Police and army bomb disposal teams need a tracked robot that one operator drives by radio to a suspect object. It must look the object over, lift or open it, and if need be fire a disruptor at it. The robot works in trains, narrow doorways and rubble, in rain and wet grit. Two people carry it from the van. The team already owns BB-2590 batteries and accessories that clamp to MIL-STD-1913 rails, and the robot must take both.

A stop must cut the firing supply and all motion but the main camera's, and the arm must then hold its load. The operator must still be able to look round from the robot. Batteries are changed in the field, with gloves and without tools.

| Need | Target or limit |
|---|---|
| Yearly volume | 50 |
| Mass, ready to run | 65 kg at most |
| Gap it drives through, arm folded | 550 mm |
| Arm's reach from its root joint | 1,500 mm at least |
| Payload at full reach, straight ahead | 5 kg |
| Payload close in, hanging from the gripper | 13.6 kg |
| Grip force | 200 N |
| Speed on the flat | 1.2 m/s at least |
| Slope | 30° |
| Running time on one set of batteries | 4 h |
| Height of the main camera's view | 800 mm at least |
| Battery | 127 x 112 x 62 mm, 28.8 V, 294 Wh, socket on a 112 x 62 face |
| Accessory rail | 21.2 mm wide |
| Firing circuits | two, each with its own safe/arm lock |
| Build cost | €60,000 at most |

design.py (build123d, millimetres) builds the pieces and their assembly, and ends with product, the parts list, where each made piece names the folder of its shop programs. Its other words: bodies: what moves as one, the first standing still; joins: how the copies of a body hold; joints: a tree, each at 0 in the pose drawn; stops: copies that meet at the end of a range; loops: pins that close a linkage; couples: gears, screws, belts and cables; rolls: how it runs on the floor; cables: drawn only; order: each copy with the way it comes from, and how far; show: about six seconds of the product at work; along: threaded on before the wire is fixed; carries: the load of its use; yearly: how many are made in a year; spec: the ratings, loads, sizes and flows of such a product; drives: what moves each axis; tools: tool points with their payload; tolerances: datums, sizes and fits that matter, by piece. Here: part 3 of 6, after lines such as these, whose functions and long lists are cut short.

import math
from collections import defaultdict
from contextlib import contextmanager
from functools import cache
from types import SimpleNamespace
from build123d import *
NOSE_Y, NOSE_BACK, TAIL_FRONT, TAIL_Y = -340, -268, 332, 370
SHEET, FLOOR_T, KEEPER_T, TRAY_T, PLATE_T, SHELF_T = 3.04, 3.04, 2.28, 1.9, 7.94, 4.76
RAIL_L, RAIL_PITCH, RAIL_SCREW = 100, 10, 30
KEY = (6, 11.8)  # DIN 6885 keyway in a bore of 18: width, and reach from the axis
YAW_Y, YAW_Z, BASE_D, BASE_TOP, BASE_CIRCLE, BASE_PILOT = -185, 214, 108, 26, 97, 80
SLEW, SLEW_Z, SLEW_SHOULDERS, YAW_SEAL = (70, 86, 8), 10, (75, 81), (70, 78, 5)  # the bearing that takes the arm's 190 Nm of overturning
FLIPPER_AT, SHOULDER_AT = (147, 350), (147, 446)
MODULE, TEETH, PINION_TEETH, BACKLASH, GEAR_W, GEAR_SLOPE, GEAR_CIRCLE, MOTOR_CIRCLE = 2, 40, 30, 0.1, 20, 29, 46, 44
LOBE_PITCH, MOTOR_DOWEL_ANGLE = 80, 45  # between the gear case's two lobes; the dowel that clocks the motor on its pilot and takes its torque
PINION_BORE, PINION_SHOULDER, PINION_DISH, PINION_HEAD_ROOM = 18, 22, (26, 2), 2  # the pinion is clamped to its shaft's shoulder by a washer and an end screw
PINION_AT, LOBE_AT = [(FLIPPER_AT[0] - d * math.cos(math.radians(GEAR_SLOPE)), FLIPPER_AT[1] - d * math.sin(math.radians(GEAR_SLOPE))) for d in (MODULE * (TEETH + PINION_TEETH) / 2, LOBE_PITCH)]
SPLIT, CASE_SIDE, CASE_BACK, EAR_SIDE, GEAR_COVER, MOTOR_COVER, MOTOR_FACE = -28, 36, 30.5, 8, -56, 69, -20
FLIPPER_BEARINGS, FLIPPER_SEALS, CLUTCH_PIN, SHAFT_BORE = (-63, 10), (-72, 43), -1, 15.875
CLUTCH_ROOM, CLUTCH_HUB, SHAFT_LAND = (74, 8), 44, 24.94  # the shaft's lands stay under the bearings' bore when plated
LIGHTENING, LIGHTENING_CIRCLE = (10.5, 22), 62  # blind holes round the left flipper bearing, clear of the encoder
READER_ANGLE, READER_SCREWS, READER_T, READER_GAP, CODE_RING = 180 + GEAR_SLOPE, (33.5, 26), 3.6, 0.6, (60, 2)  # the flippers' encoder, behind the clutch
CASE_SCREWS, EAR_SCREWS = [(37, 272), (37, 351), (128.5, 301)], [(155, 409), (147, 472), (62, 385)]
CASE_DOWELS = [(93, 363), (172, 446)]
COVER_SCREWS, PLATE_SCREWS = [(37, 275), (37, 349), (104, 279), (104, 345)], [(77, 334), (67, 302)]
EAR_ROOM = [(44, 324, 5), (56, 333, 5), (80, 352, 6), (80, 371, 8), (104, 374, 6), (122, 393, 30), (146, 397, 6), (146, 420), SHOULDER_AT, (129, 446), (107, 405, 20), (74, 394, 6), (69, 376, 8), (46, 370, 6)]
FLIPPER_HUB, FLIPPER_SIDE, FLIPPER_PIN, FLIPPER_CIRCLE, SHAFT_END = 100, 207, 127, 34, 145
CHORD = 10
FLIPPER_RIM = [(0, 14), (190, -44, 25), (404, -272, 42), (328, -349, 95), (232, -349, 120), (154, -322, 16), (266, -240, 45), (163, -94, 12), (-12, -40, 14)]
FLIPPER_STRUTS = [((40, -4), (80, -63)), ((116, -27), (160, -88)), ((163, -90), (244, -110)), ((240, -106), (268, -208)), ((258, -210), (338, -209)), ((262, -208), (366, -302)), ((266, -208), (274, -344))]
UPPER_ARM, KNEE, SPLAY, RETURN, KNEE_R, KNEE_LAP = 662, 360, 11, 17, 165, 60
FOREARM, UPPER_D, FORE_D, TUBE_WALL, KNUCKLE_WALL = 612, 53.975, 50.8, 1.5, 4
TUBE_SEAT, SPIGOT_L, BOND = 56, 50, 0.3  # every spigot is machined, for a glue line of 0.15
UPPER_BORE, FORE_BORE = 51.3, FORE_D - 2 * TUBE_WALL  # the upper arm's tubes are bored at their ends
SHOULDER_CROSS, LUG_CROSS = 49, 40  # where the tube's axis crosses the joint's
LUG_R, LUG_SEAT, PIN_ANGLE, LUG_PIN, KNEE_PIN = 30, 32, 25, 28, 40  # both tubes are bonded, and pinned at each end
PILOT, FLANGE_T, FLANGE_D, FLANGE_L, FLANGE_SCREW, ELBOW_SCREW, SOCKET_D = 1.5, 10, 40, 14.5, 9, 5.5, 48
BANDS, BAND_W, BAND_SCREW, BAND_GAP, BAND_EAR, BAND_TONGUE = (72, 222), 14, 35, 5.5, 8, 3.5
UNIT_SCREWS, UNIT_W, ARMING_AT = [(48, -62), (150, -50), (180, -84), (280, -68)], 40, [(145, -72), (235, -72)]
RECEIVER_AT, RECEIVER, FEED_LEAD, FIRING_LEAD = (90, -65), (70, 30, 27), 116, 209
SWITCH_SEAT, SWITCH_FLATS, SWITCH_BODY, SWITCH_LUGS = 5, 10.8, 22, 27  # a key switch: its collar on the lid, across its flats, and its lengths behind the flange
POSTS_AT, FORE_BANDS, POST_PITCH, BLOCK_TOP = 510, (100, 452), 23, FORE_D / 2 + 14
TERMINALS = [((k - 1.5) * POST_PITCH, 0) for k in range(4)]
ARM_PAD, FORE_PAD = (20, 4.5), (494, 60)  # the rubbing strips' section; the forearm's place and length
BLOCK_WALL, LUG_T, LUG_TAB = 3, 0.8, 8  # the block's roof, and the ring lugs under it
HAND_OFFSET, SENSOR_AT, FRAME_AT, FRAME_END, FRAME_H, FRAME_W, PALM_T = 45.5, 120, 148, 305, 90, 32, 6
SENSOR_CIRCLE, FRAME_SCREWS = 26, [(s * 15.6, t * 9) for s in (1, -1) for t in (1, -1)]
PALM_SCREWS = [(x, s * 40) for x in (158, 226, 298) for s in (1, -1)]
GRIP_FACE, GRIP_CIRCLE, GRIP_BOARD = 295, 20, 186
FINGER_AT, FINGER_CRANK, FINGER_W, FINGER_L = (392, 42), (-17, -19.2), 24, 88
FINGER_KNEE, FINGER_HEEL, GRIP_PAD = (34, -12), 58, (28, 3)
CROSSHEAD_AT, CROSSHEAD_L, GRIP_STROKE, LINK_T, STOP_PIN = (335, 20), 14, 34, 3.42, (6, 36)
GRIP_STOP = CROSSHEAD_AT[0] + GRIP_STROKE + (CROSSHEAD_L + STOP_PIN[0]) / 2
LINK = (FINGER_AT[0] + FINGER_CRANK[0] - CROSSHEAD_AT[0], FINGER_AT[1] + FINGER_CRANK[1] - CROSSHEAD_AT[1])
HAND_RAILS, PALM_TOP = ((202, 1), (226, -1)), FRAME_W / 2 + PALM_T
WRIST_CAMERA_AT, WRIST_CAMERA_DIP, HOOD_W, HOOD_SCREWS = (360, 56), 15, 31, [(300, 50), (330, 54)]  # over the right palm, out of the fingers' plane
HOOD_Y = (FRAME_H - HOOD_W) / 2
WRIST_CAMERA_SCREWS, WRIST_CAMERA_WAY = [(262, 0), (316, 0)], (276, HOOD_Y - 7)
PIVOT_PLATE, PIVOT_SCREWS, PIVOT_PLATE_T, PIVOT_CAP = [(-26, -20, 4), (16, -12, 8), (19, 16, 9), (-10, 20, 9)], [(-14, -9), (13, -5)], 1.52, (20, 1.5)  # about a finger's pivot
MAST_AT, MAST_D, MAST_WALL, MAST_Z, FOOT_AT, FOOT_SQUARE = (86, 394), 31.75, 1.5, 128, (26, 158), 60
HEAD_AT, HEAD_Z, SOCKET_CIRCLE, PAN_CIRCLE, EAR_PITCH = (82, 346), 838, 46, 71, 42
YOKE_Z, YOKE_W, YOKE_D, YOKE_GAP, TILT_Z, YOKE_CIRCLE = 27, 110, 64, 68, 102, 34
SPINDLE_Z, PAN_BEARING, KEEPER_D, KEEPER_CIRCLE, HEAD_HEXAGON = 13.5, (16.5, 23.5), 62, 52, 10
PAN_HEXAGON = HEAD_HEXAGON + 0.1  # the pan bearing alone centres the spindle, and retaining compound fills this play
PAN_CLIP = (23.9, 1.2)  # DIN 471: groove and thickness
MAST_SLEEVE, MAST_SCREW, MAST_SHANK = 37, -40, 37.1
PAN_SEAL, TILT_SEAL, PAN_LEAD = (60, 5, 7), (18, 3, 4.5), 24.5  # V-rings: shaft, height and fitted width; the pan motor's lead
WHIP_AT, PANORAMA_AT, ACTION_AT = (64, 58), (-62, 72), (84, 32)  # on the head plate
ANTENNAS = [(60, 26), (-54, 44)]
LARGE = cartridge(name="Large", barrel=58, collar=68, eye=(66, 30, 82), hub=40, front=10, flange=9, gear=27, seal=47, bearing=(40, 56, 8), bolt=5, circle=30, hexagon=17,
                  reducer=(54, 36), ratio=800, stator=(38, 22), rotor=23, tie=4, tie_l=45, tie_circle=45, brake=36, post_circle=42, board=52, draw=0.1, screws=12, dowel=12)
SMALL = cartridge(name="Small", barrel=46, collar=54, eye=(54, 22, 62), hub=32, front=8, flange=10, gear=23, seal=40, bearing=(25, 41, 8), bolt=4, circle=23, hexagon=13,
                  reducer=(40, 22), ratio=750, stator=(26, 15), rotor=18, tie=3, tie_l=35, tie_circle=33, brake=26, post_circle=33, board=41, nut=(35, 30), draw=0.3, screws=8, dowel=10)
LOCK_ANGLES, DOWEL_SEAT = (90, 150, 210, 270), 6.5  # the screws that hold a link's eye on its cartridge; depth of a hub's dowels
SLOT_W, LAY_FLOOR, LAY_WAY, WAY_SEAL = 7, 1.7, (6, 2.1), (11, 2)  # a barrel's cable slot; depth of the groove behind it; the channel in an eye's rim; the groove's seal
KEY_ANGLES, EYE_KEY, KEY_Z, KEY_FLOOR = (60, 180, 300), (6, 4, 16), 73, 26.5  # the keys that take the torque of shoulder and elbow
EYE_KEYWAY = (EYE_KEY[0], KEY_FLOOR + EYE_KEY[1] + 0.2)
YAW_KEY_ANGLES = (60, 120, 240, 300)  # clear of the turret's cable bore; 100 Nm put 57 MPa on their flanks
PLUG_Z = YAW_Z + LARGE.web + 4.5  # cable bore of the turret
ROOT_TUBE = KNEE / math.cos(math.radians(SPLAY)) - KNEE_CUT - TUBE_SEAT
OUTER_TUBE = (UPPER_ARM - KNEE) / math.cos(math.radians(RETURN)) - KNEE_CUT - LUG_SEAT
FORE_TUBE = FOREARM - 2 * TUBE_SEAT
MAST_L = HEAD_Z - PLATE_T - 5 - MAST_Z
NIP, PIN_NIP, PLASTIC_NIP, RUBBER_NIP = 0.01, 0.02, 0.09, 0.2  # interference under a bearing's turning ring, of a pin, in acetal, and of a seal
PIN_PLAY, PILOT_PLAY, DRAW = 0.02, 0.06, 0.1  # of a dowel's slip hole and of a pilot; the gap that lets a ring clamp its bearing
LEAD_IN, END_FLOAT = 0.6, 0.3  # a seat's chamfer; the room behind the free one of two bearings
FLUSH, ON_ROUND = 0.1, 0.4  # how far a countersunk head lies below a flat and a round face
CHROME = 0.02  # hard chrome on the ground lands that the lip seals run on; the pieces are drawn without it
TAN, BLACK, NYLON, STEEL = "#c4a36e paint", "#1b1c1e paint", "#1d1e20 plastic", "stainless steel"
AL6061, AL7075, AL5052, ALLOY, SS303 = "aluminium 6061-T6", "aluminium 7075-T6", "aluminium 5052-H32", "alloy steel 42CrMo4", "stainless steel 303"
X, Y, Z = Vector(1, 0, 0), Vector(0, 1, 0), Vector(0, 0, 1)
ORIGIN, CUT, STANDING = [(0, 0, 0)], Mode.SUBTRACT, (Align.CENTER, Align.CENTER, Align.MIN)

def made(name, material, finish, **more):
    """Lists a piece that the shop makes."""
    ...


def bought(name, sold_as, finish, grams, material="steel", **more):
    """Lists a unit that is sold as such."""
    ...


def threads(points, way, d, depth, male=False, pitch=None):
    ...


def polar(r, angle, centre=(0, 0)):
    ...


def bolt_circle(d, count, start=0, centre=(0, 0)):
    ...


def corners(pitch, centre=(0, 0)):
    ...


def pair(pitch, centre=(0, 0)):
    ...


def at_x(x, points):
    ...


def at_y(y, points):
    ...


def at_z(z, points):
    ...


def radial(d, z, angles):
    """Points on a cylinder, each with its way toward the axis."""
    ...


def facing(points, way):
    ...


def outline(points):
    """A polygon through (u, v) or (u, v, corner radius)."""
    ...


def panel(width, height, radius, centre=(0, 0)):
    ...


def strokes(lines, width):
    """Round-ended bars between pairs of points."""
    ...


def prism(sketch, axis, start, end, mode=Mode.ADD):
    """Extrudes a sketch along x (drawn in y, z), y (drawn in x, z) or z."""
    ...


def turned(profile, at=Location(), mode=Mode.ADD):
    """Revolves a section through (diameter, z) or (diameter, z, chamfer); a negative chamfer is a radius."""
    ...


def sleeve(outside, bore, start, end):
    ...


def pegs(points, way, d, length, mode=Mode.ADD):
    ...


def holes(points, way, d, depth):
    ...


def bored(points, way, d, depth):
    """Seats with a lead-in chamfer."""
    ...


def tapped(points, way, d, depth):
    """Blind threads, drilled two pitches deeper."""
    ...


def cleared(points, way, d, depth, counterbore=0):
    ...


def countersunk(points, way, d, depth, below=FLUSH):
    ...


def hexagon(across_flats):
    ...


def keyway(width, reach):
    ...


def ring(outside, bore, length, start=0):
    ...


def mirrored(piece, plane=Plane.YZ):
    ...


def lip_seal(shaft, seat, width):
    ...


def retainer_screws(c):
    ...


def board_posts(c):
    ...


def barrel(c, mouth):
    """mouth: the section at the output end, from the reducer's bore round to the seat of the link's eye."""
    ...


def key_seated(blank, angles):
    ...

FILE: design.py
@made("Yaw barrel", AL7075, TAN)
def make_yaw_barrel():
    seat, shoulder, low, high = SLEW[0], SLEW_SHOULDERS[0], SLEW_Z + DRAW, SLEW_Z + SLEW[2]
    blank = barrel(LARGE, [(LARGE.reducer[0], low, 0.4), (seat + NIP, low, 0.4), (seat + NIP, high), (shoulder, high), (shoulder, high + 2), (seat, high + 2),
                           (seat, LARGE.eye[1], 0.8), (LARGE.barrel - 0.06, LARGE.eye[1])])
    with BuildPart() as part:
        add(blank)
        tapped(at_z(low, retainer_screws(LARGE)), Z, 3, 7)
    return key_seated(part.part, YAW_KEY_ANGLES)


@made("Yaw retainer", AL7075, "aluminium")
def make_yaw_retainer():
    spigot = LARGE.reducer[0] - PILOT_PLAY
    with BuildPart() as part:
        turned([(44, 2.5, 0.3), (SLEW_SHOULDERS[0], 2.5, 0.4), (SLEW_SHOULDERS[0], SLEW_Z, 0.3), (spigot, SLEW_Z), (spigot, SLEW_Z + 2, 0.3), (44, SLEW_Z + 2)])
        cleared(at_z(2.5, retainer_screws(LARGE)), Z, 3, SLEW_Z - 2.5, 3)
    return part.part


SLEW_BEARING = "full-complement crossed roller bearing 70 x 86 x 8"


@bought("Yaw bearing outer ring", SLEW_BEARING, "steel", 55)
def make_yaw_bearing_outer_ring():
    return ring(SLEW[1], sum(SLEW[:2]) / 2 + 0.2, SLEW[2], SLEW_Z)


@bought("Yaw bearing inner ring", SLEW_BEARING, "steel", 45)
def make_yaw_bearing_inner_ring():
    return ring(sum(SLEW[:2]) / 2 - 0.2, SLEW[0], SLEW[2], SLEW_Z)


@bought("Yaw seal", "rotary lip seal 70 x 78 x 5", "black rubber", 6, "rubber NBR")
def make_yaw_seal():
    return lip_seal(*YAW_SEAL)


def gear_case_outline(ear):
    """Round both gears, with the square back; with the ear that rises to the shoulder, or without."""
    with BuildSketch() as sketch:
        with Locations(FLIPPER_AT, LOBE_AT):
            Circle(48)
        add(outline([(CASE_BACK - 5, LOBE_AT[1] - 48), (LOBE_AT[0], LOBE_AT[1] - 48), FLIPPER_AT, (112, 382), (CASE_BACK - 5, 357)]))
        if ear:
            with Locations(SHOULDER_AT):
                Circle(31)
            add(outline([(CASE_BACK - 5, 353), (56, 394, 15), (102, 410, 20), polar(31, 165, SHOULDER_AT), SHOULDER_AT, (166, 430), (166, 380)]))
            for spot in ((166, 421), (166, 394)):
                fillet(sketch.vertices().sort_by_distance((*spot, 0))[0], 9)
        else:
            fillet(sketch.vertices().sort_by_distance((111, 382, 0))[0], 20)
        fillet(sketch.vertices().sort_by_distance((125, 307, 0))[0], 30)
        add(panel(40, 400, 0, (CASE_BACK - 20, 350)), mode=CUT)
    return sketch.sketch


def motor_room(grow=0):
    with BuildSketch() as sketch:
        add(outline([(39 - grow, 277 - grow, 9), (PINION_AT[0] + 31 + grow, 277 - grow, 33 + grow), (PINION_AT[0] + 31 + grow, 347 + grow, 33 + grow), (39 - grow, 347 + grow, 9)]))
    return sketch.sketch


TURRET_EYE = (YAW_Z + LARGE.eye[1], YAW_Z + LARGE.eye[2] + 4)


def reader_screws(angle=0, centre=(0, 0)):
    return [polar(READER_SCREWS[0], angle + s * READER_SCREWS[1], centre) for s in (1, -1)]


def turret_blank():
    eye = TURRET_EYE
    with BuildPart() as housing:
        prism(outline([(-CASE_SIDE, eye[0]), (CASE_SIDE, eye[0]), (CASE_SIDE, 263.3, 9), (60, 263.3), (60, 320), (CASE_BACK, 320), (CASE_BACK, eye[1], 9), (-CASE_SIDE, eye[1])]), "y", -CASE_SIDE, CASE_SIDE)
        prism(strokes([((0, 0), (100, 0))], 2 * CASE_SIDE), "z", eye[0], 320, Mode.INTERSECT)  # the eye round the yaw cartridge
        prism(panel(100, 200, 0, (70, 300)), "y", -CASE_SIDE, SPLIT, CUT)
        prism(gear_case_outline(True), "y", SPLIT, EAR_SIDE)
        prism(gear_case_outline(False), "y", EAR_SIDE, CASE_SIDE)
        pegs(at_y(CASE_SIDE, [FLIPPER_AT]), Y, 48, FLIPPER_SEALS[1] + 7 - CASE_SIDE)
        bored([(0, 0, eye[0])], Z, LARGE.barrel, 70)
        for points, way in radial(2 * CASE_SIDE, YAW_Z + LARGE.lock, LOCK_ANGLES):
            countersunk(points, way, 4, 8)
        # Rooms for motor, clutch, bearing and seal, and the cable's way
        prism(motor_room(), "y", MOTOR_FACE, CASE_SIDE, CUT)
        holes(at_y(SPLIT, [PINION_AT]), Y, 32, MOTOR_FACE - SPLIT)
        cleared(at_y(SPLIT, bolt_circle(MOTOR_CIRCLE, 4, 0, PINION_AT)), Y, 4, MOTOR_FACE - SPLIT, 4.2)
        holes(at_y(SPLIT, [polar(MOTOR_CIRCLE / 2, MOTOR_DOWEL_ANGLE, PINION_AT)]), Y, LARGE.bolt + PIN_PLAY, MOTOR_FACE - SPLIT)
        for d, end in (CLUTCH_ROOM, (33, FLIPPER_SEALS[1])):
            holes(at_y(SPLIT, [FLIPPER_AT]), Y, d, end - SPLIT)
        bored(at_y(CLUTCH_ROOM[1], [FLIPPER_AT]), Y, 47, FLIPPER_BEARINGS[1] + 4)
        holes(at_y(CLUTCH_ROOM[1], bolt_circle(LIGHTENING_CIRCLE, 12, READER_ANGLE, FLIPPER_AT)[2:-1]), Y, *LIGHTENING)
        tapped(at_y(CLUTCH_ROOM[1], reader_screws(READER_ANGLE, FLIPPER_AT)), Y, 2.5, 6)
        prism(strokes([(polar(CLUTCH_ROOM[0] / 2 + 6.5, READER_ANGLE, FLIPPER_AT), PINION_AT)], 17), "y", 0, CASE_SIDE, CUT)
        bored(at_y(FLIPPER_SEALS[1] + 7, [FLIPPER_AT]), -Y, 35, 7)
        prism(outline(EAR_ROOM), "y", SPLIT, EAR_SIDE - PILOT - FLANGE_T, CUT)
        holes([(-CASE_SIDE, 0, PLUG_Z)], X, 8.5, 84)
        holes([(-CASE_SIDE, 0, PLUG_Z)], X, 10, 9)
        # Seat of the shoulder's hub
        holes(at_y(SPLIT, [SHOULDER_AT]), Y, 42, EAR_SIDE - PILOT - FLANGE_T - SPLIT)
        holes(at_y(EAR_SIDE, [SHOULDER_AT]), -Y, LARGE.hub + PILOT_PLAY, PILOT)
        holes(at_y(EAR_SIDE, [SHOULDER_AT]), -Y, 13, 14)
        cleared(at_y(EAR_SIDE, bolt_circle(LARGE.circle, 6, 30, SHOULDER_AT)), -Y, 5, 14)
        holes(at_y(EAR_SIDE, bolt_circle(LARGE.circle, 2, 0, SHOULDER_AT)), -Y, LARGE.bolt + PIN_PLAY, 14)
        tapped(at_y(SPLIT, CASE_SCREWS + EAR_SCREWS), Y, 3, 8)
        holes(at_y(SPLIT, CASE_DOWELS), Y, 4 - PIN_NIP, 8)
        tapped(at_y(CASE_SIDE, COVER_SCREWS), -Y, 3, 8)
    return housing.part


@made("Turret housing", AL7075, TAN)
def make_turret_housing():
    return keyed(turret_blank(), YAW_KEY_ANGLES, *TURRET_EYE)


@made("Gear cover", AL6061, TAN)
def make_gear_cover():
    with BuildPart() as cover:
        prism(gear_case_outline(False), "y", GEAR_COVER, SPLIT - 5)
        prism(gear_case_outline(True), "y", SPLIT - 5, SPLIT)
        pegs(at_y(GEAR_COVER, [FLIPPER_AT]), -Y, 58, GEAR_COVER - FLIPPER_SEALS[0])
        chamfer(cover.edges().group_by(Axis.Y)[0], 3)
        for centre, more in ((FLIPPER_AT, 0), (LOBE_AT, PINION_HEAD_ROOM)):
            holes(at_y(SPLIT, [centre]), -Y, MODULE * (TEETH + 2) + 3, GEAR_W + 3 + more)
        bored(at_y(SPLIT - GEAR_W - 3, [FLIPPER_AT]), -Y, 47, SPLIT - GEAR_W - 3 - FLIPPER_BEARINGS[0] + END_FLOAT)
        holes(at_y(FLIPPER_SEALS[0], [FLIPPER_AT]), Y, 33, 10)
        bored(at_y(FLIPPER_SEALS[0], [FLIPPER_AT]), Y, 35, 7)
        cleared(at_y(GEAR_COVER, CASE_SCREWS + EAR_SCREWS), Y, 3, SPLIT - GEAR_COVER)
        holes(at_y(SPLIT, CASE_DOWELS), -Y, 4.1, 5)
    return cover.part


@made("Motor cover", AL6061, TAN)
def make_motor_cover():
    with BuildPart() as cover:
        prism(motor_room(8), "y", CASE_SIDE, MOTOR_COVER)
        prism(motor_room() - outline([(20, 325), (44, 318, 10), (64, 292, 10), (70, 260), (20, 260)]), "y", MOTOR_COVER, MOTOR_COVER + 3)  # raised plate
        prism(motor_room(), "y", CASE_SIDE, MOTOR_COVER - 3, CUT)
        cleared(at_y(MOTOR_COVER, COVER_SCREWS), -Y, 3, MOTOR_COVER - CASE_SIDE)
        holes(at_y(MOTOR_COVER + 3, PLATE_SCREWS), -Y, 3, 6)  # threads for accessories, closed by screws
    return cover.part


def spur_gear(teeth):
    """Involute teeth of 20 degrees, the first on +x."""
    pitch = MODULE * teeth / 2
    base, root, tip = pitch * math.cos(math.radians(20)), pitch - 1.25 * MODULE, pitch + MODULE
    involute = lambda r: math.tan(math.acos(base / r)) - math.acos(base / r)
    half = lambda r: math.degrees((math.pi * MODULE / 2 - BACKLASH) / (2 * pitch) + involute(pitch) - involute(r))
    step, foot = 360 / teeth, half(root + 0.7) + 0.7
    with BuildSketch() as gear:
        with BuildLine():
            for a in (k * step for k in range(teeth)):
                for s in (1, -1):
                    Line(polar(root, a + s * foot), polar(root + 0.7, a + s * half(root + 0.7)))
                    ThreePointArc(*[polar(r, a + s * half(r)) for r in (root + 0.7, pitch, tip)])
                Line(polar(tip, a - half(tip)), polar(tip, a + half(tip)))
                Line(polar(root, a + foot), polar(root, a + step - foot))
        make_face()
    return gear.sketch


@made("Flipper pinion", ALLOY, "steel")
def make_flipper_pinion():
    with BuildPart() as pinion:
        prism(spur_gear(PINION_TEETH), "z", 0, GEAR_W)
        holes(at_z(0, bolt_circle(38, 6, 30)), Z, 8, GEAR_W)
        holes(ORIGIN, Z, PINION_BORE, GEAR_W)
        turned([(0, 0), (PINION_DISH[0], 0), (*PINION_DISH, 1), (0, PINION_DISH[1])], mode=CUT)
        prism(keyway(*KEY), "z", 0, GEAR_W, CUT)  # DIN 6885
    return pinion.part


@made("Flipper gear", ALLOY, "steel")
def make_flipper_gear():
    with BuildPart() as gear:
        prism(spur_gear(TEETH), "z", 0, GEAR_W)
        turned([(0, 0), (64, 0), (64, 12, 1.5), (0, 12)], mode=CUT)
        holes(ORIGIN, Z, 30, GEAR_W)
        cleared(at_z(0, bolt_circle(GEAR_CIRCLE, 6)), Z, 5, GEAR_W)
    return gear.part


@made("Flipper shaft", ALLOY, "black paint")
def make_flipper_shaft():  # hard-chromed, and painted where it lies bare between seals and hubs
    (right, left), seat, end = FLIPPER_BEARINGS, 25 + NIP, 23.96 - 2 * CHROME
    with BuildPart() as shaft:
        turned([(SHAFT_BORE, -SHAFT_END), (end, -SHAFT_END, 1), (end, -80), (SHAFT_LAND, -78), (SHAFT_LAND, right - 1), (seat, right - 0.5), (seat, right + 12), (29.96, right + 12, 0.4),
                (29.96, left, 0.4), (seat, left), (seat, left + 12.5), (SHAFT_LAND, left + 13), (SHAFT_LAND, 78), (end, 80), (end, SHAFT_END, 1), (SHAFT_BORE, SHAFT_END)])
        holes([(-15, 0, z) for z in (-FLIPPER_PIN, CLUTCH_PIN, FLIPPER_PIN)], X, 8 - PIN_NIP, 30)
    return shaft.part


@bought("Slip clutch", "face-tooth slip clutch 58 x 35, bore 30, set to 160 Nm", "blackened steel", 380, threads=threads(at_z(SPLIT - 1, bolt_circle(GEAR_CIRCLE, 6)), Z, 5, 10))
def make_slip_clutch():  # slips when the gear motor has its rated 120 Nm
    with BuildPart() as clutch:
        turned([(30, SPLIT - 1), (58, SPLIT - 1), (58, -8, 1), (CLUTCH_HUB, -8), (CLUTCH_HUB, 6, 1), (30, 6)])
        holes(at_z(SPLIT - 1, bolt_circle(GEAR_CIRCLE, 6)), Z, 5, 10)
        holes([(-CLUTCH_HUB / 2, 0, CLUTCH_PIN)], X, 8, CLUTCH_HUB)
    return clutch.part


@bought("Flipper encoder ring", "magnetic code ring 60 x 44 x 2, absolute track", "blackened steel", 14, "stainless steel")
def make_flipper_encoder_ring():  # on the clutch's hub, which is pinned to the shaft: the angle stays known when the clutch slips
    return ring(CODE_RING[0], CLUTCH_HUB + 0.05, CODE_RING[1])


@bought("Flipper encoder", "potted read head of an absolute magnetic encoder, SSI, 5 V", "green plastic", 5, "epoxy")
def make_flipper_encoder():
    with BuildPart() as head:
        sleeve(CLUTCH_ROOM[0] - 1, 49, 0, READER_T)
        prism(outline([(0, 0), *[polar(CLUTCH_ROOM[0], s * (READER_SCREWS[1] + 7)) for s in (-1, 1)]]), "z", 0, READER_T, Mode.INTERSECT)
        cleared(at_z(0, reader_screws()), Z, 2.5, READER_T)
    return head.part


FLIPPER_MOTOR = "brushless planetary servo gear motor 28 V 100 W, 800:1, 120 Nm, with brake, encoder, and a driver with an SSI input"
MOTOR_DOWEL, PINION_SEAT = polar(MOTOR_CIRCLE / 2, -MOTOR_DOWEL_ANGLE), SPLIT - 1 - MOTOR_FACE
MOTOR_TIP = PINION_SEAT - GEAR_W + PINION_DISH[1] + END_FLOAT


@bought("Flipper motor", FLIPPER_MOTOR, BLACK, 850, threads=threads(at_z(0, bolt_circle(MOTOR_CIRCLE, 4)), Z, 4, 10))
def make_flipper_motor():
    bore = PINION_SHOULDER + 0.2
    with BuildPart() as motor:
        turned([(bore, -4), (31.95, -4, 0.5), (31.95, 0), (56, 0), (56, 48), (50, 48), (50, 82, 2), (0, 82), (0, 15), (bore, 15)])
        holes(at_z(0, bolt_circle(MOTOR_CIRCLE, 4)), Z, 4, 10)
        holes(at_z(0, [MOTOR_DOWEL]), Z, LARGE.bolt - PIN_NIP, DOWEL_SEAT)
    return motor.part


@bought("Flipper motor shaft", FLIPPER_MOTOR, "steel", 100, threads=threads([(0, 0, MOTOR_TIP)], Z, 6, 16))
def make_flipper_motor_shaft():  # with a DIN 6885 key and a DIN 332-D centre thread
    seat = PINION_BORE - 0.03
    with BuildPart() as shaft:
        turned([(0, MOTOR_TIP), (seat, MOTOR_TIP, 0.5), (seat, PINION_SEAT), (PINION_SHOULDER, PINION_SEAT), (PINION_SHOULDER, 14.9), (0, 14.9)])
        prism(keyway(5.98, 11.5), "z", MOTOR_TIP + 0.7, PINION_SEAT)
        holes([(0, 0, MOTOR_TIP)], Z, 6, 16)
    return shaft.part


@bought("Flipper seal", "rotary lip seal 25 x 35 x 7", "black rubber", 6, "rubber NBR")
def make_flipper_seal():
    return lip_seal(25, 35, 7)


@made("Flipper hub", AL7075, TAN)
def make_flipper_hub():
    with BuildPart() as part:
        turned([(24, FLIPPER_HUB, 0.5), (48, FLIPPER_HUB, 1.5), (48, 116), (36, 116), (36, 138), (41, 138), (41, 190), (47, 190), (47, FLIPPER_SIDE, 0.5), (14, FLIPPER_SIDE),
                (14, FLIPPER_SIDE + 7.5, 0.5), (0, FLIPPER_SIDE + 7.5), (0, 196), (24, 196)])
        holes([(-18, 0, FLIPPER_PIN)], X, 8, 36)
        tapped(at_z(FLIPPER_SIDE, bolt_circle(FLIPPER_CIRCLE, 6)), -Z, 6, 14)
        holes(at_z(FLIPPER_SIDE, pair(FLIPPER_CIRCLE)), -Z, LARGE.bolt - PIN_NIP, DOWEL_SEAT)
    return part.part


@made("Flipper", AL7075, TAN)
def make_flipper():
    rim, struts = outline(FLIPPER_RIM), strokes(FLIPPER_STRUTS, CHORD)
    with BuildSketch() as windows:
        add(rim)
        offset(amount=-CHORD)
        add(struts, mode=CUT)
        Circle(34, mode=CUT)
    with BuildPart() as flipper:
        with BuildSketch():
            add(rim)
            Circle(27)
            Circle(7.2, mode=CUT)
            for window in windows.faces():
                if window.area > 200:
                    add(Face(window.outer_wire().offset_2d(-2.5).offset_2d(2.5)), mode=CUT)
        extrude(amount=PLATE_T)
        cleared(at_z(0, bolt_circle(FLIPPER_CIRCLE, 6)), Z, 6, PLATE_T)
        holes(at_z(0, pair(FLIPPER_CIRCLE)), Z, LARGE.bolt + PIN_PLAY, PLATE_T)
    return flipper.part


# ======== Arm links

def leaning(cross, lean):
    """A tube's axis as z: it crosses the joint's axis at that height, and leans from x toward z."""
    return Pos(0, 0, cross) * Rot(0, 90 - lean, 0)


def tee(outside, start, end, cross, lean, neck, tube, bore):
    """A drum blended into a waisted neck, which flares to a tube's size and ends in its bonded spigot."""
    spigot, flare, tip, axis = bore - BOND, TUBE_SEAT - 2, TUBE_SEAT + SPIGOT_L, leaning(cross, lean)
    with BuildPart() as part:
        turned([(0, start), (outside, start), (outside, end), (0, end)], Rot(0, 0, 180))
        turned([(0, 0), (neck, 0), (neck, flare - (tube - neck) / 2, -5), (tube, flare), (tube, TUBE_SEAT), (spigot, TUBE_SEAT), (spigot, tip, 0.4), (0, tip)], axis)
        fillet(part.edges().filter_by(GeomType.BSPLINE), 5)
        turned([(0, 0), (neck - 8, 0), (neck - 8, TUBE_SEAT + 4), (spigot - 6, TUBE_SEAT + 4), (spigot - 6, tip), (0, tip)], axis, CUT)
    return part.part


def eye_bore(c):
    bored([(0, 0, c.eye[1])], Z, c.barrel, c.eye[2] - c.eye[1])
    for points, way in radial(c.eye[0], c.lock, LOCK_ANGLES):
        countersunk(points, way, 4, 6, ON_ROUND)


def eye(c, cross, lean, neck, tube, bore):
    blank = tee(*c.eye, cross, lean, neck, tube, bore)
    with BuildPart() as part:
        add(blank)
        eye_bore(c)
    return part.part


def keyed(blank, angles, start, end):
    with BuildPart() as part:
        add(blank)
        for a in angles:  # DIN 6885-3
            prism(Rot(0, 0, a) * keyway(*EYE_KEYWAY), "z", start, end, CUT)
    return part.part


def lay_way(c):
    return LAY_WAY[0], c.barrel / 2 + LAY_WAY[1]


def channelled(blank, c):
    """From the eye's leading rim into its neck. With the barrel's groove that leaves 6 x 3.8, so the eye slides on over a cable that is already laid"""
    with BuildPart() as part:
        add(blank)
        prism(keyway(*lay_way(c)), "z", c.eye[1], c.middle, CUT)
    return part.part


SHOULDER_TEE, ELBOW_TEE, WRIST_TEE = (SHOULDER_CROSS, SPLAY, 38, UPPER_D, UPPER_BORE), (LARGE.middle, 0, 38, FORE_D, FORE_BORE), (SMALL.middle, 0, 28, FORE_D, FORE_BORE)


def shoulder_blank():
    blank = eye(LARGE, *SHOULDER_TEE)
    with BuildPart() as part:
        add(blank)
        pin_hole(leaning(SHOULDER_CROSS, SPLAY), TUBE_SEAT + LUG_PIN, 0, 4, 7)
    return part.part


@made("Shoulder eye", AL7075, TAN)
def make_shoulder_eye():
    return keyed(channelled(shoulder_blank(), LARGE), KEY_ANGLES, *LARGE.eye[1:])


@made("Elbow eye", AL7075, TAN)
def make_elbow_eye():
    return keyed(channelled(eye(LARGE, *ELBOW_TEE), LARGE), KEY_ANGLES, *LARGE.eye[1:])


@made("Wrist eye", AL7075, TAN)
def make_wrist_eye():
    return channelled(eye(SMALL, *WRIST_TEE), SMALL)


ELBOW_ANGLES, LUG_AXIS = (60, 120, 240, 300), leaning(LUG_CROSS, RETURN)


def pin_hole(frame, z, angle, d, depth):
    """Across the near wall of a tube of the upper arm, or of what it is bonded to."""
    with Locations(frame * Rot(0, 0, angle) * Pos(UPPER_D / 2, 0, z) * Rot(0, -90, 0)):
        Cylinder(d / 2, depth, align=STANDING, mode=CUT)


@made("Elbow lug", AL7075, TAN)
def make_elbow_lug():
    bend, spigot, tip = 90 - RETURN, UPPER_BORE - BOND, LUG_SEAT + SPIGOT_L
    tangent = LUG_R * math.tan(math.radians(bend / 2))
    with BuildPart() as lug:
        with BuildSketch(Plane.XY.offset(LUG_CROSS - tangent)):
            Circle(SOCKET_D / 2)
        revolve(axis=Axis((LUG_R, 0, LUG_CROSS - tangent), Y), revolution_arc=bend)
        turned([(0, -PILOT), (SOCKET_D, -PILOT), (SOCKET_D, LUG_CROSS - tangent), (0, LUG_CROSS - tangent)])
        turned([(0, tangent), (SOCKET_D, tangent), (SOCKET_D, LUG_SEAT - 5, -5), (UPPER_D, LUG_SEAT - 2), (UPPER_D, LUG_SEAT), (spigot, LUG_SEAT), (spigot, tip, 0.4), (0, tip)], LUG_AXIS)
        turned([(0, 0), (24, 0), (24, LUG_SEAT - 6), (spigot - 8, LUG_SEAT - 6), (spigot - 8, tip), (0, tip)], LUG_AXIS, CUT)
        bored([(0, 0, -PILOT)], Z, FLANGE_D, PILOT + FLANGE_T + 6)
        holes(ORIGIN, Z, 22, LUG_CROSS)
        for points, way in radial(SOCKET_D, ELBOW_SCREW, ELBOW_ANGLES):
            countersunk(points, way, 5, 5, ON_ROUND)
        pin_hole(LUG_AXIS, LUG_SEAT + LUG_PIN, 180 + PIN_ANGLE, 4, 7)
    return lug.part


@made("Elbow flange", AL7075, "aluminium")
def make_elbow_flange():
    with BuildPart() as flange:
        turned([(13, 0), (FLANGE_D - 0.04, 0, 0.4), (FLANGE_D - 0.04, FLANGE_T, 0.5), (13, FLANGE_T, 0.5)])
        cleared(at_z(0, bolt_circle(LARGE.circle, 6, 30)), Z, 5, FLANGE_T)
        holes(at_z(0, bolt_circle(LARGE.circle, 2)), Z, LARGE.bolt + PIN_PLAY, FLANGE_T)
        for points, way in radial(FLANGE_D, ELBOW_SCREW, ELBOW_ANGLES):
            tapped(points, way, 5, 8)
    return flange.part


def upper_tube(length):
    """Bored for an eye's or lug's spigot at its start, and for the knuckle's at its end."""
    raw, first, last = UPPER_D - 2 * TUBE_WALL, SPIGOT_L + 2, length - KNEE_LAP - 2
    turned([(UPPER_BORE, 0), (UPPER_D, 0), (UPPER_D, length), (UPPER_BORE, length), (UPPER_BORE, last), (raw, last), (raw, first), (UPPER_BORE, first)])


ROOT_PINS = (LUG_PIN, ROOT_TUBE - KNEE_PIN)  # on the side toward the hand


@made("Root tube", AL6061, TAN)
def make_root_tube():
    with BuildPart() as tube:
        upper_tube(ROOT_TUBE)
        for z in ROOT_PINS:
            pin_hole(Location(), z, 0, 4.2, 3)
        holes([(0, -UPPER_D / 2, z - TUBE_SEAT) for z in (FEED_LEAD, FIRING_LEAD)], Y, 4.1, 4)  # for the firing unit's two cables
    return tube.part


@made("Outer tube", AL6061, TAN)
def make_outer_tube():
    with BuildPart() as tube:
        upper_tube(OUTER_TUBE)
        for z in (LUG_PIN, OUTER_TUBE - KNEE_PIN):
            pin_hole(Location(), z, 180 + PIN_ANGLE, 4.2, 3)
    return tube.part


@bought("Tube pin", "knurled drive pin ISO 8746 4 x 6, round head", STEEL, 1, "stainless steel")
def make_tube_pin():
    with BuildPart() as pin:
        turned([(0, -6), (4.08, -6, 0.4), (4.08, 0), (7, 0), (7, 2.4, -2), (0, 2.4)])
    return pin.part


@made("Forearm tube", AL6061, TAN)
def make_forearm_tube():
    with BuildPart() as tube:
        sleeve(FORE_D, FORE_BORE, 0, FORE_TUBE)
        holes([(0, FORE_D / 2, POSTS_AT - POST_PITCH - TUBE_SEAT)], -Y, 4.1, 4)  # for the firing cable
    return tube.part


KNEE_END = Pos(KNEE_R, 0, 0) * Rot(0, SPLAY + RETURN, 0) * Pos(-KNEE_R, 0, 0)


def bent_tube(ends, length):
    """The knuckle's bend, with straight ends of that diameter and length."""
    bore = UPPER_D - 2 * KNUCKLE_WALL
    with BuildPart() as part:
        with BuildSketch():
            Circle(UPPER_D / 2)
            Circle(bore / 2, mode=CUT)
        revolve(axis=Axis((KNEE_R, 0, 0), Y), revolution_arc=SPLAY + RETURN)
        for at in (Rot(180, 0, 0), KNEE_END):
            turned([(bore, 0), (ends, 0), (ends, length), (bore, length)], at)
    return part.part


@made("Knuckle", "aluminium 6061-T4", TAN)
def make_knuckle():  # its spigots and their shoulders are cut after bending, which takes out the tube's ovality
    blank = bent_tube(UPPER_BORE - BOND, KNEE_LAP)
    with BuildPart() as knuckle:
        add(blank)
        pin_hole(Location(), -KNEE_PIN, 0, 4, 7)
        pin_hole(KNEE_END, KNEE_PIN, 180 - PIN_ANGLE, 4, 7)
    return knuckle.part


@made("Knuckle pad", "PA12", NYLON)
def make_knuckle_pad():
    with BuildPart() as pad:
        with BuildSketch():
            with Locations((0, UPPER_D / 2)):
                Rectangle(ARM_PAD[0], 2 * ARM_PAD[1])
            Circle(UPPER_D / 2 + 0.05, mode=CUT)
        revolve(axis=Axis((KNEE_R, 0, 0), Y), revolution_arc=SPLAY + RETURN - 1)
        for k in range(1, 9):
            with Locations(Pos(KNEE_R, 0, 0) * Rot(0, 3 * k, 0) * Pos(-KNEE_R, UPPER_D / 2 + ARM_PAD[1], 0)):
                Box(24, 4, 4, mode=CUT)
    return pad.part


@made("Forearm pad", "PA12", NYLON)
def make_forearm_pad():  # a rubbing strip across from the binding posts
    with BuildPart() as pad:
        prism(panel(FORE_PAD[1], ARM_PAD[0], 4), "y", -FORE_D / 2 - ARM_PAD[1], -FORE_D / 4)
        chamfer(pad.edges().group_by(Axis.Y)[0], 1.5)
        holes([(-FORE_PAD[1], 0, 0)], X, FORE_D + 0.1, 2 * FORE_PAD[1])
    return pad.part


def band(tube):
    with BuildPart() as part:
        with BuildSketch() as sketch:
            Circle(tube / 2 + 4)
            with Locations((0, -BAND_SCREW + 6)):
                RectangleRounded(BAND_GAP + 2 * BAND_EAR, 24, 2)
            fillet([v for v in sketch.vertices() if -BAND_SCREW < v.Y < -1], 4)
            Circle(tube / 2 + 0.01, mode=CUT)
            with Locations((0, -BAND_SCREW)):
                Rectangle(BAND_GAP, 30, mode=CUT)
        extrude(amount=BAND_W / 2, both=True)
        cleared([(BAND_GAP / 2, -BAND_SCREW, 0)], X, 4, BAND_EAR)
        holes([(-BAND_GAP / 2, -BAND_SCREW, 0)], -X, 4, BAND_EAR)
    return part.part


@made("Arm band", AL6061, BLACK)
def make_arm_band():
    return band(UPPER_D)


@made("Forearm band", AL6061, BLACK)
def make_forearm_band():
    return band(FORE_D)


@bought("Band bush", "flanged rubber bush 4.2 x 6.8 x 11", "black rubber", 0.3, "rubber NBR")
def make_band_bush():  # gives, so that a band closes on the tube and not on the tongue
    flange = (BAND_GAP - BAND_TONGUE) / 2 + RUBBER_NIP
    with BuildPart() as bush:
        turned([(4.2, -1.7), (6.6 + RUBBER_NIP, -1.7), (6.6 + RUBBER_NIP, 0), (11, 0), (11, flange), (4.2, flange)])
    return bush.part


def firing_outline():
    """Along the root tube from the shoulder, and below its axis."""
    return outline([(22, -52, 6), (40, -44, 8), (292, -43, 14), (302, -76, 10), (262, -96, 20), (205, -92, 20), (160, -96, 20), (120, -86, 20), (45, -84, 14)])


@made("Firing case", "PA12", NYLON)
def make_firing_case():
    with BuildSketch() as room:
        add(firing_outline())
        offset(amount=-3)
    with BuildPart() as case:
        prism(firing_outline(), "z", -UNIT_W / 2, UNIT_W / 2 - 3)
        fillet(case.edges().group_by(Axis.Z)[0], 3)
        prism(room.sketch, "z", 3 - UNIT_W / 2, UNIT_W / 2, CUT)
        pegs(at_z(3 - UNIT_W / 2, UNIT_SCREWS), Z, 9, UNIT_W - 6)
        holes(at_z(UNIT_W / 2 - 3, UNIT_SCREWS), -Z, 2.2, 10)
        for x in BANDS:  # tongues that hang on the bands' screws
            prism(panel(BAND_W, 17, 2, (x, -BAND_SCREW - 2)), "z", -BAND_TONGUE / 2, BAND_TONGUE / 2)
        holes([(x, -BAND_SCREW, -4) for x in BANDS], Z, 6.6, 8)
        holes([(x, -40, 0) for x in (FEED_LEAD, FIRING_LEAD)], -Y, 2.5, 10)
    return case.part


@made("Firing lid", "PA12", NYLON)
def make_firing_lid():
    with BuildPart() as lid:
        prism(firing_outline(), "z", 0, 3)
        fillet(lid.edges().group_by(Axis.Z)[-1], 2)
        for p in ARMING_AT:  # collars round the key switches
            turned([(0, 3), (26, 3), (24, 7), (18, 7), (17, SWITCH_SEAT), (0, SWITCH_SEAT)], Pos(*p))
        with BuildSketch(), Locations(*ARMING_AT):  # two flats keep a switch from turning with its key
            Circle(6.2)
            Rectangle(SWITCH_FLATS + 0.3, 14, mode=Mode.INTERSECT)
        extrude(amount=SWITCH_SEAT, mode=CUT)
        cleared(at_z(0, UNIT_SCREWS), Z, 3, 3)
    return lid.part


@bought("Firing receiver", "potted two-channel firing receiver, isolated supply 18 to 36 V, 2 W, outputs shorted without supply", NYLON, 70, "ABS")
def make_firing_receiver():
    with BuildPart() as receiver:
        prism(panel(*RECEIVER[:2], 3), "z", 0, RECEIVER[2])
    return receiver.part


@bought("Arming switch", "sealed two-pole changeover key switch M12 with two flats, 32 V 5 A", "blackened steel", 18, "brass", threads=threads(ORIGIN, -Z, 12, 12, True, 1))
def make_arming_switch():  # at safe it parts its pair of posts from the receiver and shorts them
    with BuildPart() as switch:
        turned([(0, -SWITCH_BODY), (10.6, -SWITCH_BODY), (10.6, -12), (12, -12), (12, 0), (16, 0), (16, 2, 0.5), (0, 2)])
        for s in (1, -1):
            prism(panel(2, 12, 0, (s * (SWITCH_FLATS / 2 + 1), 0)), "z", -12, 0, CUT)
        with BuildSketch(Plane.XY.offset(-SWITCH_LUGS)), GridLocations(2.8, 4.4, 3, 2):
            Rectangle(0.6, 2)
        extrude(amount=SWITCH_LUGS - SWITCH_BODY)
        prism(panel(7, 1.6, 0), "z", -4, 2, CUT)
    return switch.part


@bought("Panel nut", "panel nut M12 x 1, 14 across flats", "brass", 1.4, "brass", threads=threads(ORIGIN, -Z, 12, 3, pitch=1))
def make_panel_nut():
    with BuildPart() as nut:
        prism(hexagon(14), "z", -3, 0)
        holes(ORIGIN, -Z, 12, 3)
    return nut.part


@made("Terminal block", "PA12", TAN)
def make_terminal_block():  # the studs end 4.5 mm above the tube
    with BuildPart() as block:
        prism(panel(3 * POST_PITCH + 20, 24, 5), "y", 17, BLOCK_TOP)
        holes([(-50, 0, 0)], X, FORE_D + 0.1, 100)
        prism(panel(3 * POST_PITCH + 14, 15, 3), "y", 17, BLOCK_TOP - BLOCK_WALL, CUT)
        cleared(at_y(BLOCK_TOP, TERMINALS), -Y, 4, BLOCK_WALL)
    return block.part


@bought("Binding post", "insulated binding post M4", NYLON, 6, "brass", threads=threads(ORIGIN, -Z, 4, 9.5, True))
def make_binding_post():
    with BuildPart() as post:
        turned([(0, -9.5), (4, -9.5), (4, 0), (11, 0), (11, 3), (7, 3), (7, 6), (13, 6), (12, 16, 1), (0, 16)])
    return post.part


@bought("Ring lug", "ring lug M4, tinned", "tin", 0.4, "copper")
def make_ring_lug():
    with BuildPart() as lug:
        with BuildSketch():
            Circle(4)
            add(keyway(3, LUG_TAB))
            Circle(2.15, mode=CUT)
        extrude(amount=LUG_T)
    return lug.part


# ======== Hand: x from the wrist's pitch axis to the finger tips, z across the palms

FLANGE_ANGLES = (0, 120, 240)


@made("Wrist flange", AL7075, "aluminium")
def make_wrist_flange():
    with BuildPart() as flange:
        turned([(SMALL.hub, -PILOT, 0.3), (FLANGE_D - 0.04, -PILOT), (FLANGE_D - 0.04, FLANGE_L, 0.5), (31, FLANGE_L), (31, 3.5), (12, 3.5), (12, 0), (SMALL.hub, 0)])
        cleared(at_z(0, bolt_circle(SMALL.circle, 6, 30)), Z, 4, 3.5)
        holes(at_z(0, bolt_circle(SMALL.circle, 2)), Z, SMALL.bolt + PIN_PLAY, 3.5)
        for points, way in radial(FLANGE_D, FLANGE_SCREW, FLANGE_ANGLES):
            holes(points, way, 4, 6)
    return flange.part

ROLL_SOCKET = Location(Plane(origin=(HAND_OFFSET, 0, SMALL.middle), x_dir=Z, z_dir=-X))


@made("Roll eye", AL7075, TAN)
def make_roll_eye():
    outside, start, end = SMALL.eye
    with BuildPart() as part:
        with BuildSketch(Plane.XY.offset(start)):
            Circle(outside / 2)
            Polygon(polar(outside / 2, -85), (27.5, -24.5), (27.5, 24.5), polar(outside / 2, 85), align=None)
        extrude(amount=end - start)
        turned([(FLANGE_D, 1, LEAD_IN), (SOCKET_D, 1), (SOCKET_D, 18), (0, 18), (0, FLANGE_L), (FLANGE_D, FLANGE_L)], ROLL_SOCKET)
        holes([(HAND_OFFSET, 0, SMALL.middle)], -X, 28, HAND_OFFSET)
        eye_bore(SMALL)
        for (point,), way in radial(SOCKET_D, FLANGE_SCREW, FLANGE_ANGLES):
            countersunk([(ROLL_SOCKET * Pos(point)).position], Plane(ROLL_SOCKET * facing(ORIGIN, way)[0]).z_dir, 4, 5, ON_ROUND)
    return part.part


@made("Hand tube", AL7075, TAN)
def make_hand_tube():
    end = SENSOR_AT - SMALL.middle
    with BuildPart() as tube:
        turned([(FLANGE_D, -1, 0.5), (SOCKET_D, -1, 0.5), (SOCKET_D, end, 0.5), (12, end), (12, end - 5), (FLANGE_D - 1.5, end - 5), (FLANGE_D - 1.5, FLANGE_L), (FLANGE_D, FLANGE_L)])
        cleared(at_z(end, bolt_circle(SENSOR_CIRCLE, 4)), -Z, 5, 5)
        for points, way in radial(SOCKET_D, FLANGE_SCREW, FLANGE_ANGLES):
            countersunk(points, way, 4, 5, ON_ROUND)
    return tube.part


@bought("Force sensor", "six-axis force and torque sensor 48 x 28, 40 Nm, 9 to 36 V", TAN, 150, "aluminium", threads=threads(at_x(SENSOR_AT, bolt_circle(SENSOR_CIRCLE, 4)), X, 5, 9))
def make_force_sensor():
    with BuildPart() as sensor:
        turned([(10, SENSOR_AT), (48, SENSOR_AT, 0.5), (48, FRAME_AT - 10), (46, FRAME_AT - 10), (46, FRAME_AT - 8), (48, FRAME_AT - 8), (48, FRAME_AT, 0.5), (10, FRAME_AT)], Rot(0, 90, 0))
        holes(at_x(SENSOR_AT, bolt_circle(SENSOR_CIRCLE, 4)), X, 5, 9)
        cleared(at_x(SENSOR_AT, FRAME_SCREWS), X, 4, FRAME_AT - SENSOR_AT, 20)
    return sensor.part


@made("Gripper frame", AL7075, TAN)
def make_gripper_frame():
    top, wall = FRAME_H / 2, FRAME_END - GRIP_FACE
    with BuildPart() as frame:
        with BuildSketch(), Locations(((FRAME_AT + FRAME_END) / 2, 0)):
            RectangleRounded(FRAME_END - FRAME_AT, FRAME_H, 4)
            RectangleRounded(FRAME_END - FRAME_AT - 2 * wall, FRAME_H - 2 * wall, 8.5, mode=CUT)
        extrude(amount=FRAME_W / 2, both=True)
        holes([(FRAME_AT, 0, 0)], X, 25, wall)
        holes(at_x(FRAME_AT, FRAME_SCREWS), X, 4, wall)
        holes([(FRAME_END, 0, 0)], -X, 12, wall)
        cleared(at_x(FRAME_END, bolt_circle(GRIP_CIRCLE, 4, 45)), -X, 3, wall)
        for s in (1, -1):
            tapped(at_z(s * FRAME_W / 2, PALM_SCREWS), Z * -s, 4, 8)
        for x, s in HAND_RAILS:
            holes([(x + t * RAIL_SCREW, s * top, 0) for t in (1, -1)], Y * -s, 4, wall)
    return frame.part


def palm_plate(start, end):
    """With a pocket between those stations."""
    half = [(FRAME_AT, FRAME_H / 2, 4), (315, FRAME_H / 2, 30), (372, 70, 22), (414, 60, 14), (412, 26, 10)]
    pivots = [(FINGER_AT[0], s * FINGER_AT[1]) for s in (1, -1)]
    with BuildPart() as palm:
        prism(outline([*half, (378, 0, 20), *[(x, -y, r) for x, y, r in half[::-1]]]), "z", 0, PALM_T)
        prism(panel(end - start, 68, 9, ((start + end) / 2, 0)), "z", 0, PALM_T - 2, CUT)  # ahead of this pocket the palms keep the links on their pins
        holes(at_z(0, pivots), Z, 8 - PIN_NIP, PALM_T)
        holes([(GRIP_STOP, 0, 0)], Z, STOP_PIN[0] + 0.1, (STOP_PIN[1] - FRAME_W) / 2 + 0.1)  # the pin that ends the crosshead's stroke
        holes(at_z(PALM_T, pivots), -Z, *PIVOT_CAP)
        countersunk(at_z(PALM_T, PALM_SCREWS), -Z, 4, PALM_T)
    return palm.part


@made("Left palm", AL7075, TAN)
def make_left_palm():
    blank = palm_plate(FRAME_AT + 12, GRIP_FACE - 1)
    with BuildPart() as palm:
        add(blank)
        holes([(FINGER_AT[0] + u, -FINGER_AT[1] - v, 0) for u, v in PIVOT_SCREWS], Z, 2.5, PALM_T)
    return palm.part


@made("Pivot plate", AL5052, "aluminium")
def make_pivot_plate():  # takes the scuffs round the lower finger's pivot
    with BuildPart() as plate:
        prism(outline(PIVOT_PLATE), "z", 0, PIVOT_PLATE_T)
        holes(ORIGIN, Z, PIVOT_CAP[0] + 0.5, PIVOT_PLATE_T)
        cleared(at_z(0, PIVOT_SCREWS), Z, 2.5, PIVOT_PLATE_T)
    return plate.part


@bought("Pivot cap", "self-adhesive cover cap 19.5 x 3", NYLON, 1, "PA6")
def make_pivot_cap():
    with BuildPart() as cover:
        turned([(0, 0), (PIVOT_CAP[0] - 0.5, 0), (PIVOT_CAP[0] - 0.5, 3, -1.5), (0, 3)])
    return cover.part


@made("Right palm", AL7075, TAN)
def make_right_palm():
    blank = mirrored(palm_plate(GRIP_BOARD + 24, WRIST_CAMERA_SCREWS[0][0] - 7), Plane.XY)
    with BuildPart() as palm:
        add(blank)
        holes([(GRIP_BOARD + x, y, 0) for x, y in board_posts(LARGE)], -Z, 2.5, PALM_T)
        holes([(x, HOOD_Y, 0) for x, _ in WRIST_CAMERA_SCREWS], -Z, 4, PALM_T)
        holes(at_z(0, [WRIST_CAMERA_WAY]), -Z, 6, PALM_T)
    return palm.part


HEEL = (FINGER_HEEL, GRIP_PAD[1] + 0.2 - FINGER_AT[1])


@made("Finger", AL7075, "#cfc8b4 paint")
def make_finger():
    pad = HEEL[1]
    with BuildPart() as finger:
        prism(outline([(-27, -21, 6), (-14, -29, 6), (6, -12, 9), (*FINGER_KNEE, 17), HEEL, (FINGER_L, pad), (FINGER_L, pad + 7, 3), (46, 8, 40), (-8, 17, 13)]), "z", -FINGER_W / 2, FINGER_W / 2)
        pegs([(0, 0, 0.2 - FRAME_W / 2)], Z, 16, FRAME_W - 0.4)
        holes([(0, 0, -FRAME_W / 2)], Z, 8.1, FRAME_W)
        for s in (1, -1):
            prism(strokes([((20, 0), (40, -5)), ((40, -5), (64, -28))], 12), "z", s * 3, s * FINGER_W / 2, CUT)
        holes([(*FINGER_CRANK, -FRAME_W / 2)], Z, 5 - PIN_NIP, FRAME_W)
    return finger.part


@made("Finger pad", "rubber NBR", "black rubber")
def make_finger_pad():  # two meet at a finger's heel: one for small things, one for round ones that lie deep in the hand
    with BuildPart() as pad:
        with BuildSketch():
            RectangleRounded(GRIP_PAD[0], FINGER_W - 1, 2)
        extrude(amount=GRIP_PAD[1])
    return pad.part


@made("Finger link", "stainless steel 304", STEEL)
def make_finger_link():
    ends = [(0, 0), (math.hypot(*LINK), 0)]
    with BuildPart() as link:
        prism(strokes([ends], 12), "z", 0, LINK_T)
        holes(at_z(0, ends), Z, 5.1, LINK_T)
    return link.part


@made("Crosshead", "phosphor bronze", "bronze")
def make_crosshead():  # slides between the palms
    with BuildPart() as head:
        with BuildSketch():
            RectangleRounded(CROSSHEAD_L, 2 * CROSSHEAD_AT[1] + 12, 4)
        extrude(amount=FINGER_W / 2, both=True)
        Box(CROSSHEAD_L, 22, FRAME_W - 0.2)
        holes([(-CROSSHEAD_L / 2, 0, 0)], X, 8, CROSSHEAD_L)
        holes(at_z(-FINGER_W / 2, pair(2 * CROSSHEAD_AT[1])), Z, 5 - PIN_NIP, FINGER_W)
    return head.part


GRIP_MOTOR = "brushless gear motor 28 V 20 W with Hall sensors, thrust bearing and M8 lead screw, 2 kN"


@bought("Grip motor", GRIP_MOTOR, BLACK, 170, threads=threads(at_z(0, bolt_circle(GRIP_CIRCLE, 4, 45)), -Z, 3, 8))
def make_grip_motor():
    with BuildPart() as motor:
        turned([(0, -80), (22, -80, 1), (22, -42), (24.5, -42), (24.5, 0), (11.9, 0), (11.9, 3), (8.2, 3), (8.2, -15), (0, -15)])
        holes(at_z(0, bolt_circle(GRIP_CIRCLE, 4, 45)), -Z, 3, 8)
    return motor.part


@bought("Grip screw", GRIP_MOTOR, STEEL, 35, "stainless steel", threads=threads([(0, 0, 14)], Z, 8, 66, True))
def make_grip_screw():
    with BuildPart() as screw:
        turned([(0, -14.9), (8, -14.9), (8, 80, 0.8), (0, 80)])
    return screw.part


WRIST_LENS = Pos(at_y(0, [WRIST_CAMERA_AT])[0]) * Rot(0, 90 + WRIST_CAMERA_DIP, 0)


@made("Wrist camera housing", "PA12", TAN)
def make_wrist_camera_housing():
    """Stands on the right palm, with z away from it, and looks down between the fingers."""
    (front, lens), side, (rear, fore) = WRIST_CAMERA_AT, HOOD_W / 2, [x for x, _ in WRIST_CAMERA_SCREWS]
    back, roof = rear - 8, lens + 22
    with BuildPart() as housing:
        prism(outline([(back, PALM_TOP), (front - 22, PALM_TOP), (front - 4, lens - 17), (front + 4, lens + 13), (front + 10, lens + 15), (front + 10, roof - 3), (front - 16, roof), (back + 6, lens + 2), (back, lens - 4)]),
              "y", -side, side)
        chamfer([edge for edge in housing.edges().filter_by(Plane.XZ) if edge.center().Z > PALM_TOP + 1], 1.5)
        extrude(WRIST_LENS * Pos(0, 0, -20) * panel(26.2, 26.2, 3), amount=36, mode=CUT)
        prism(outline([(rear + 6, PALM_TOP), (fore - 6, PALM_TOP), (fore - 6, PALM_TOP + 5), (front - 25, PALM_TOP + 5), (front - 25, lens - 5), (front - 18, lens - 5), (front - 15, lens + 15), (rear + 6, lens - 1)]),
              "y", 3.5 - side, side - 3.5, CUT)  # cable room
        pegs([(fore, 0, PALM_TOP)], Z, 12, lens + 11 - PALM_TOP)
        cleared(at_z(roof, WRIST_CAMERA_SCREWS), -Z, 4, roof - PALM_TOP, roof - PALM_TOP - 4.5)
        for s in (1, -1):  # seats for a lamp or an aiming laser, closed by screws
            pegs(at_y(s * side, HOOD_SCREWS), Y * -s, 10, side - 2)
            holes(at_y(s * side, HOOD_SCREWS), Y * -s, 6.2, 2.5)
            holes(at_y(s * side, HOOD_SCREWS), Y * -s, 2.2, side - 2)
    return housing.part


@bought("Wrist camera", "sealed camera with LED ring 9 to 36 V, 2 W", NYLON, 35, "aluminium")
def make_wrist_camera():
    with BuildPart() as camera:
        prism(panel(26, 26, 3), "z", -20, -2)
        turned([(0, -2), (20, -2), (20, 1, 0.6), (16, 1), (14, -1), (0, 0)])
    return camera.part


# ======== Mast and head; head pieces stand on the head plate, about the pan axis

MAST_ON_PLATE = (MAST_AT[0] - HEAD_AT[0], MAST_AT[1] - HEAD_AT[1])
MAST_SCREWS = [FOOT_AT[1] + s * 18 for s in (1, -1)]
PAN_SCREWS = bolt_circle(PAN_CIRCLE, 3, 30)
SOCKET_SCREWS = bolt_circle(SOCKET_CIRCLE, 4, 45)


@made("Mast foot", AL6061, BLACK)
def make_mast_foot():
    (x, y), low, high = MAST_AT, FOOT_AT[1] - 38, FOOT_AT[1] + 38
    with BuildPart() as foot:
        prism(outline([(-13, TAIL_Y), (x + 21, TAIL_Y), (x + 21, y + 14, 10), (x + 12, y + 20, 7), (x + 12, y + 32, 2), (x - 12, y + 32, 2), (x - 12, y + 20, 7), (x - 21, y + 14, 10),
                       (x - 21, TAIL_Y + 8, 4), (-13, TAIL_Y + 8, 2)]), "z", low, high)
        holes([(x, y, low)], Z, MAST_D + 0.03, high - low)
        prism(panel(5.5, 30, 0, (x, y + 20)), "z", low, high, CUT)
        cleared(at_y(TAIL_Y, corners((FOOT_SQUARE, FOOT_SQUARE), FOOT_AT)), Y, 6, 8)
        cleared([(x + 12, y + 26, z) for z in MAST_SCREWS], -X, 5, 12)
        holes([(x - 12, y + 26, z) for z in MAST_SCREWS], X, 5, 12)
    return foot.part


@made("Mast", AL6061, BLACK)
def make_mast():
    with BuildPart() as mast:
        sleeve(MAST_D, MAST_D - 2 * MAST_WALL, 0, MAST_L)
        cleared([(-MAST_D / 2, 0, MAST_L + 5 + MAST_SCREW)], X, 8, MAST_D)
    return mast.part


@bought("Mast screw", "shouldered tommy screw 8 x 37, M6", "blackened steel", 26, threads=threads([(0, 0, -MAST_SHANK)], -Z, 6, 8, True))
def make_mast_screw():  # its nut seats on the shoulder, and so can't crush the tube
    with BuildPart() as screw:
        turned([(0, -MAST_SHANK - 8), (6, -MAST_SHANK - 8, 0.6), (6, -MAST_SHANK), (8, -MAST_SHANK), (8, 0), (12, 0), (12, 3), (7, 3), (7, 22, 1), (0, 22)])
        pegs([(-9, 0, 18)], X, 4, 18)
    return screw.part


@bought("Mast plug", "ribbed end plug for a 1 1/4 inch tube", "black rubber", 6, "rubber EPDM")
def make_mast_plug():  # squeezed in the tube
    bore = MAST_D - 2 * MAST_WALL + 0.6
    with BuildPart() as plug:
        turned([(0, -3), (MAST_D - 0.5, -3, 1), (MAST_D - 0.5, 0), (bore, 0), (bore, 11, 0.8), (bore - 4, 11), (bore - 4, 0), (0, 0)])
    return plug.part


@made("Mast socket", AL6061, BLACK)
def make_mast_socket():
    with BuildPart() as socket:
        turned([(20, 0), (56, 0), (56, -5, 0.5), (MAST_SLEEVE, -5), (MAST_SLEEVE, -50, 1), (MAST_D + 0.15, -50, 0.5), (MAST_D + 0.15, -5), (20, -5)])
        cleared(at_z(0, SOCKET_SCREWS), -Z, 4, 5)
        cleared([(-MAST_SLEEVE / 2, 0, MAST_SCREW)], X, 8, MAST_SLEEVE)
    return socket.part


@made("Head plate", AL6061, BLACK)
def make_head_plate():
    with BuildPart() as plate:
        prism(outline([(-42, -42, 40), (42, -42, 40), (42, 8, 6), (98, 14, 10), (98, 48, 10), (72, 76, 12), (-40, 90, 20), (-80, 90, 14), (-72, 32, 12), (-42, 20, 8)]), "z", -PLATE_T, 0)
        holes(ORIGIN, -Z, 10.1, PLATE_T)
        holes([(PAN_LEAD, 0, 0)], -Z, 4.1, PLATE_T)
        holes(at_z(0, [MAST_ON_PLATE, (-34, 64), (40, 52)]), -Z, 20, PLATE_T)
        cleared(at_z(0, PAN_SCREWS), -Z, 4, PLATE_T)
        holes(at_z(0, pair(EAR_PITCH)), -Z, 3, PLATE_T)
        holes(at_z(0, bolt_circle(SOCKET_CIRCLE, 4, 45, MAST_ON_PLATE)), -Z, 4, PLATE_T)
        holes(at_z(0, [WHIP_AT, PANORAMA_AT, ACTION_AT, *ANTENNAS]), -Z, 8, PLATE_T)
    return plate.part


@made("Pan base", AL6061, TAN)
def make_pan_base():
    low, high = PAN_BEARING
    with BuildPart() as base:
        turned([(60, 0), (82, 0, 0.5), (82, YOKE_Z - 1, 1), (KEEPER_D + 1, YOKE_Z - 1), (KEEPER_D + 1, high), (37, high, 0.4), (37, low), (33, low), (33, 14), (60, 14)])
        tapped(at_z(0, PAN_SCREWS), Z, 4, 10)
        holes(at_z(high, bolt_circle(KEEPER_CIRCLE, 3, 90)), -Z, 3, high - 14)
    return base.part


@made("Pan keeper", AL5052, "aluminium")
def make_pan_keeper():  # holds the pan bearing down
    with BuildPart() as keeper:
        with BuildSketch():
            Circle(KEEPER_D / 2)
            Circle(16.5, mode=CUT)
        extrude(amount=KEEPER_T)
        countersunk(at_z(KEEPER_T, bolt_circle(KEEPER_CIRCLE, 3, 90)), -Z, 3, KEEPER_T)
    return keeper.part


@bought("Pan grommet", "sleeve grommet 10.3 x 6.6 x 9", "black rubber", 0.5, "silicone")
def make_pan_grommet():
    return ring(PAN_HEXAGON + RUBBER_NIP, 6.6, 9)


@made("Pan spindle", AL7075, "aluminium")
def make_pan_spindle():
    (low, high), (floor, clip), seat = PAN_BEARING, PAN_CLIP, 25 + NIP
    with BuildPart() as spindle:
        turned([(0, SPINDLE_Z), (seat, SPINDLE_Z, 0.4), (seat, low - clip - 0.1), (floor, low - clip - 0.1), (floor, low), (seat, low), (seat, high), (28, high), (28, YOKE_Z), (43.8, YOKE_Z),
                (43.8, YOKE_Z + 6, 0.5), (0, YOKE_Z + 6)])  # groove: DIN 471
        prism(hexagon(PAN_HEXAGON), "z", SPINDLE_Z, YOKE_Z + 6, CUT)
        holes(at_z(YOKE_Z, bolt_circle(YOKE_CIRCLE, 3)), Z, 3, 6)
    return spindle.part


@bought("Small circlip", "circlip DIN 471 25 x 1.2", "blackened steel", 2)
def make_small_circlip():
    with BuildPart() as clip:
        sleeve(30, PAN_CLIP[0], 0, PAN_CLIP[1])
        prism(keyway(3, 30), "z", 0, PAN_CLIP[1], CUT)
    return clip.part


HEAD_MOTOR = "flat hollow-shaft servo gear motor 12 V 5 W, 100:1, 1 Nm, with magnetic encoder and RS-485 driver"
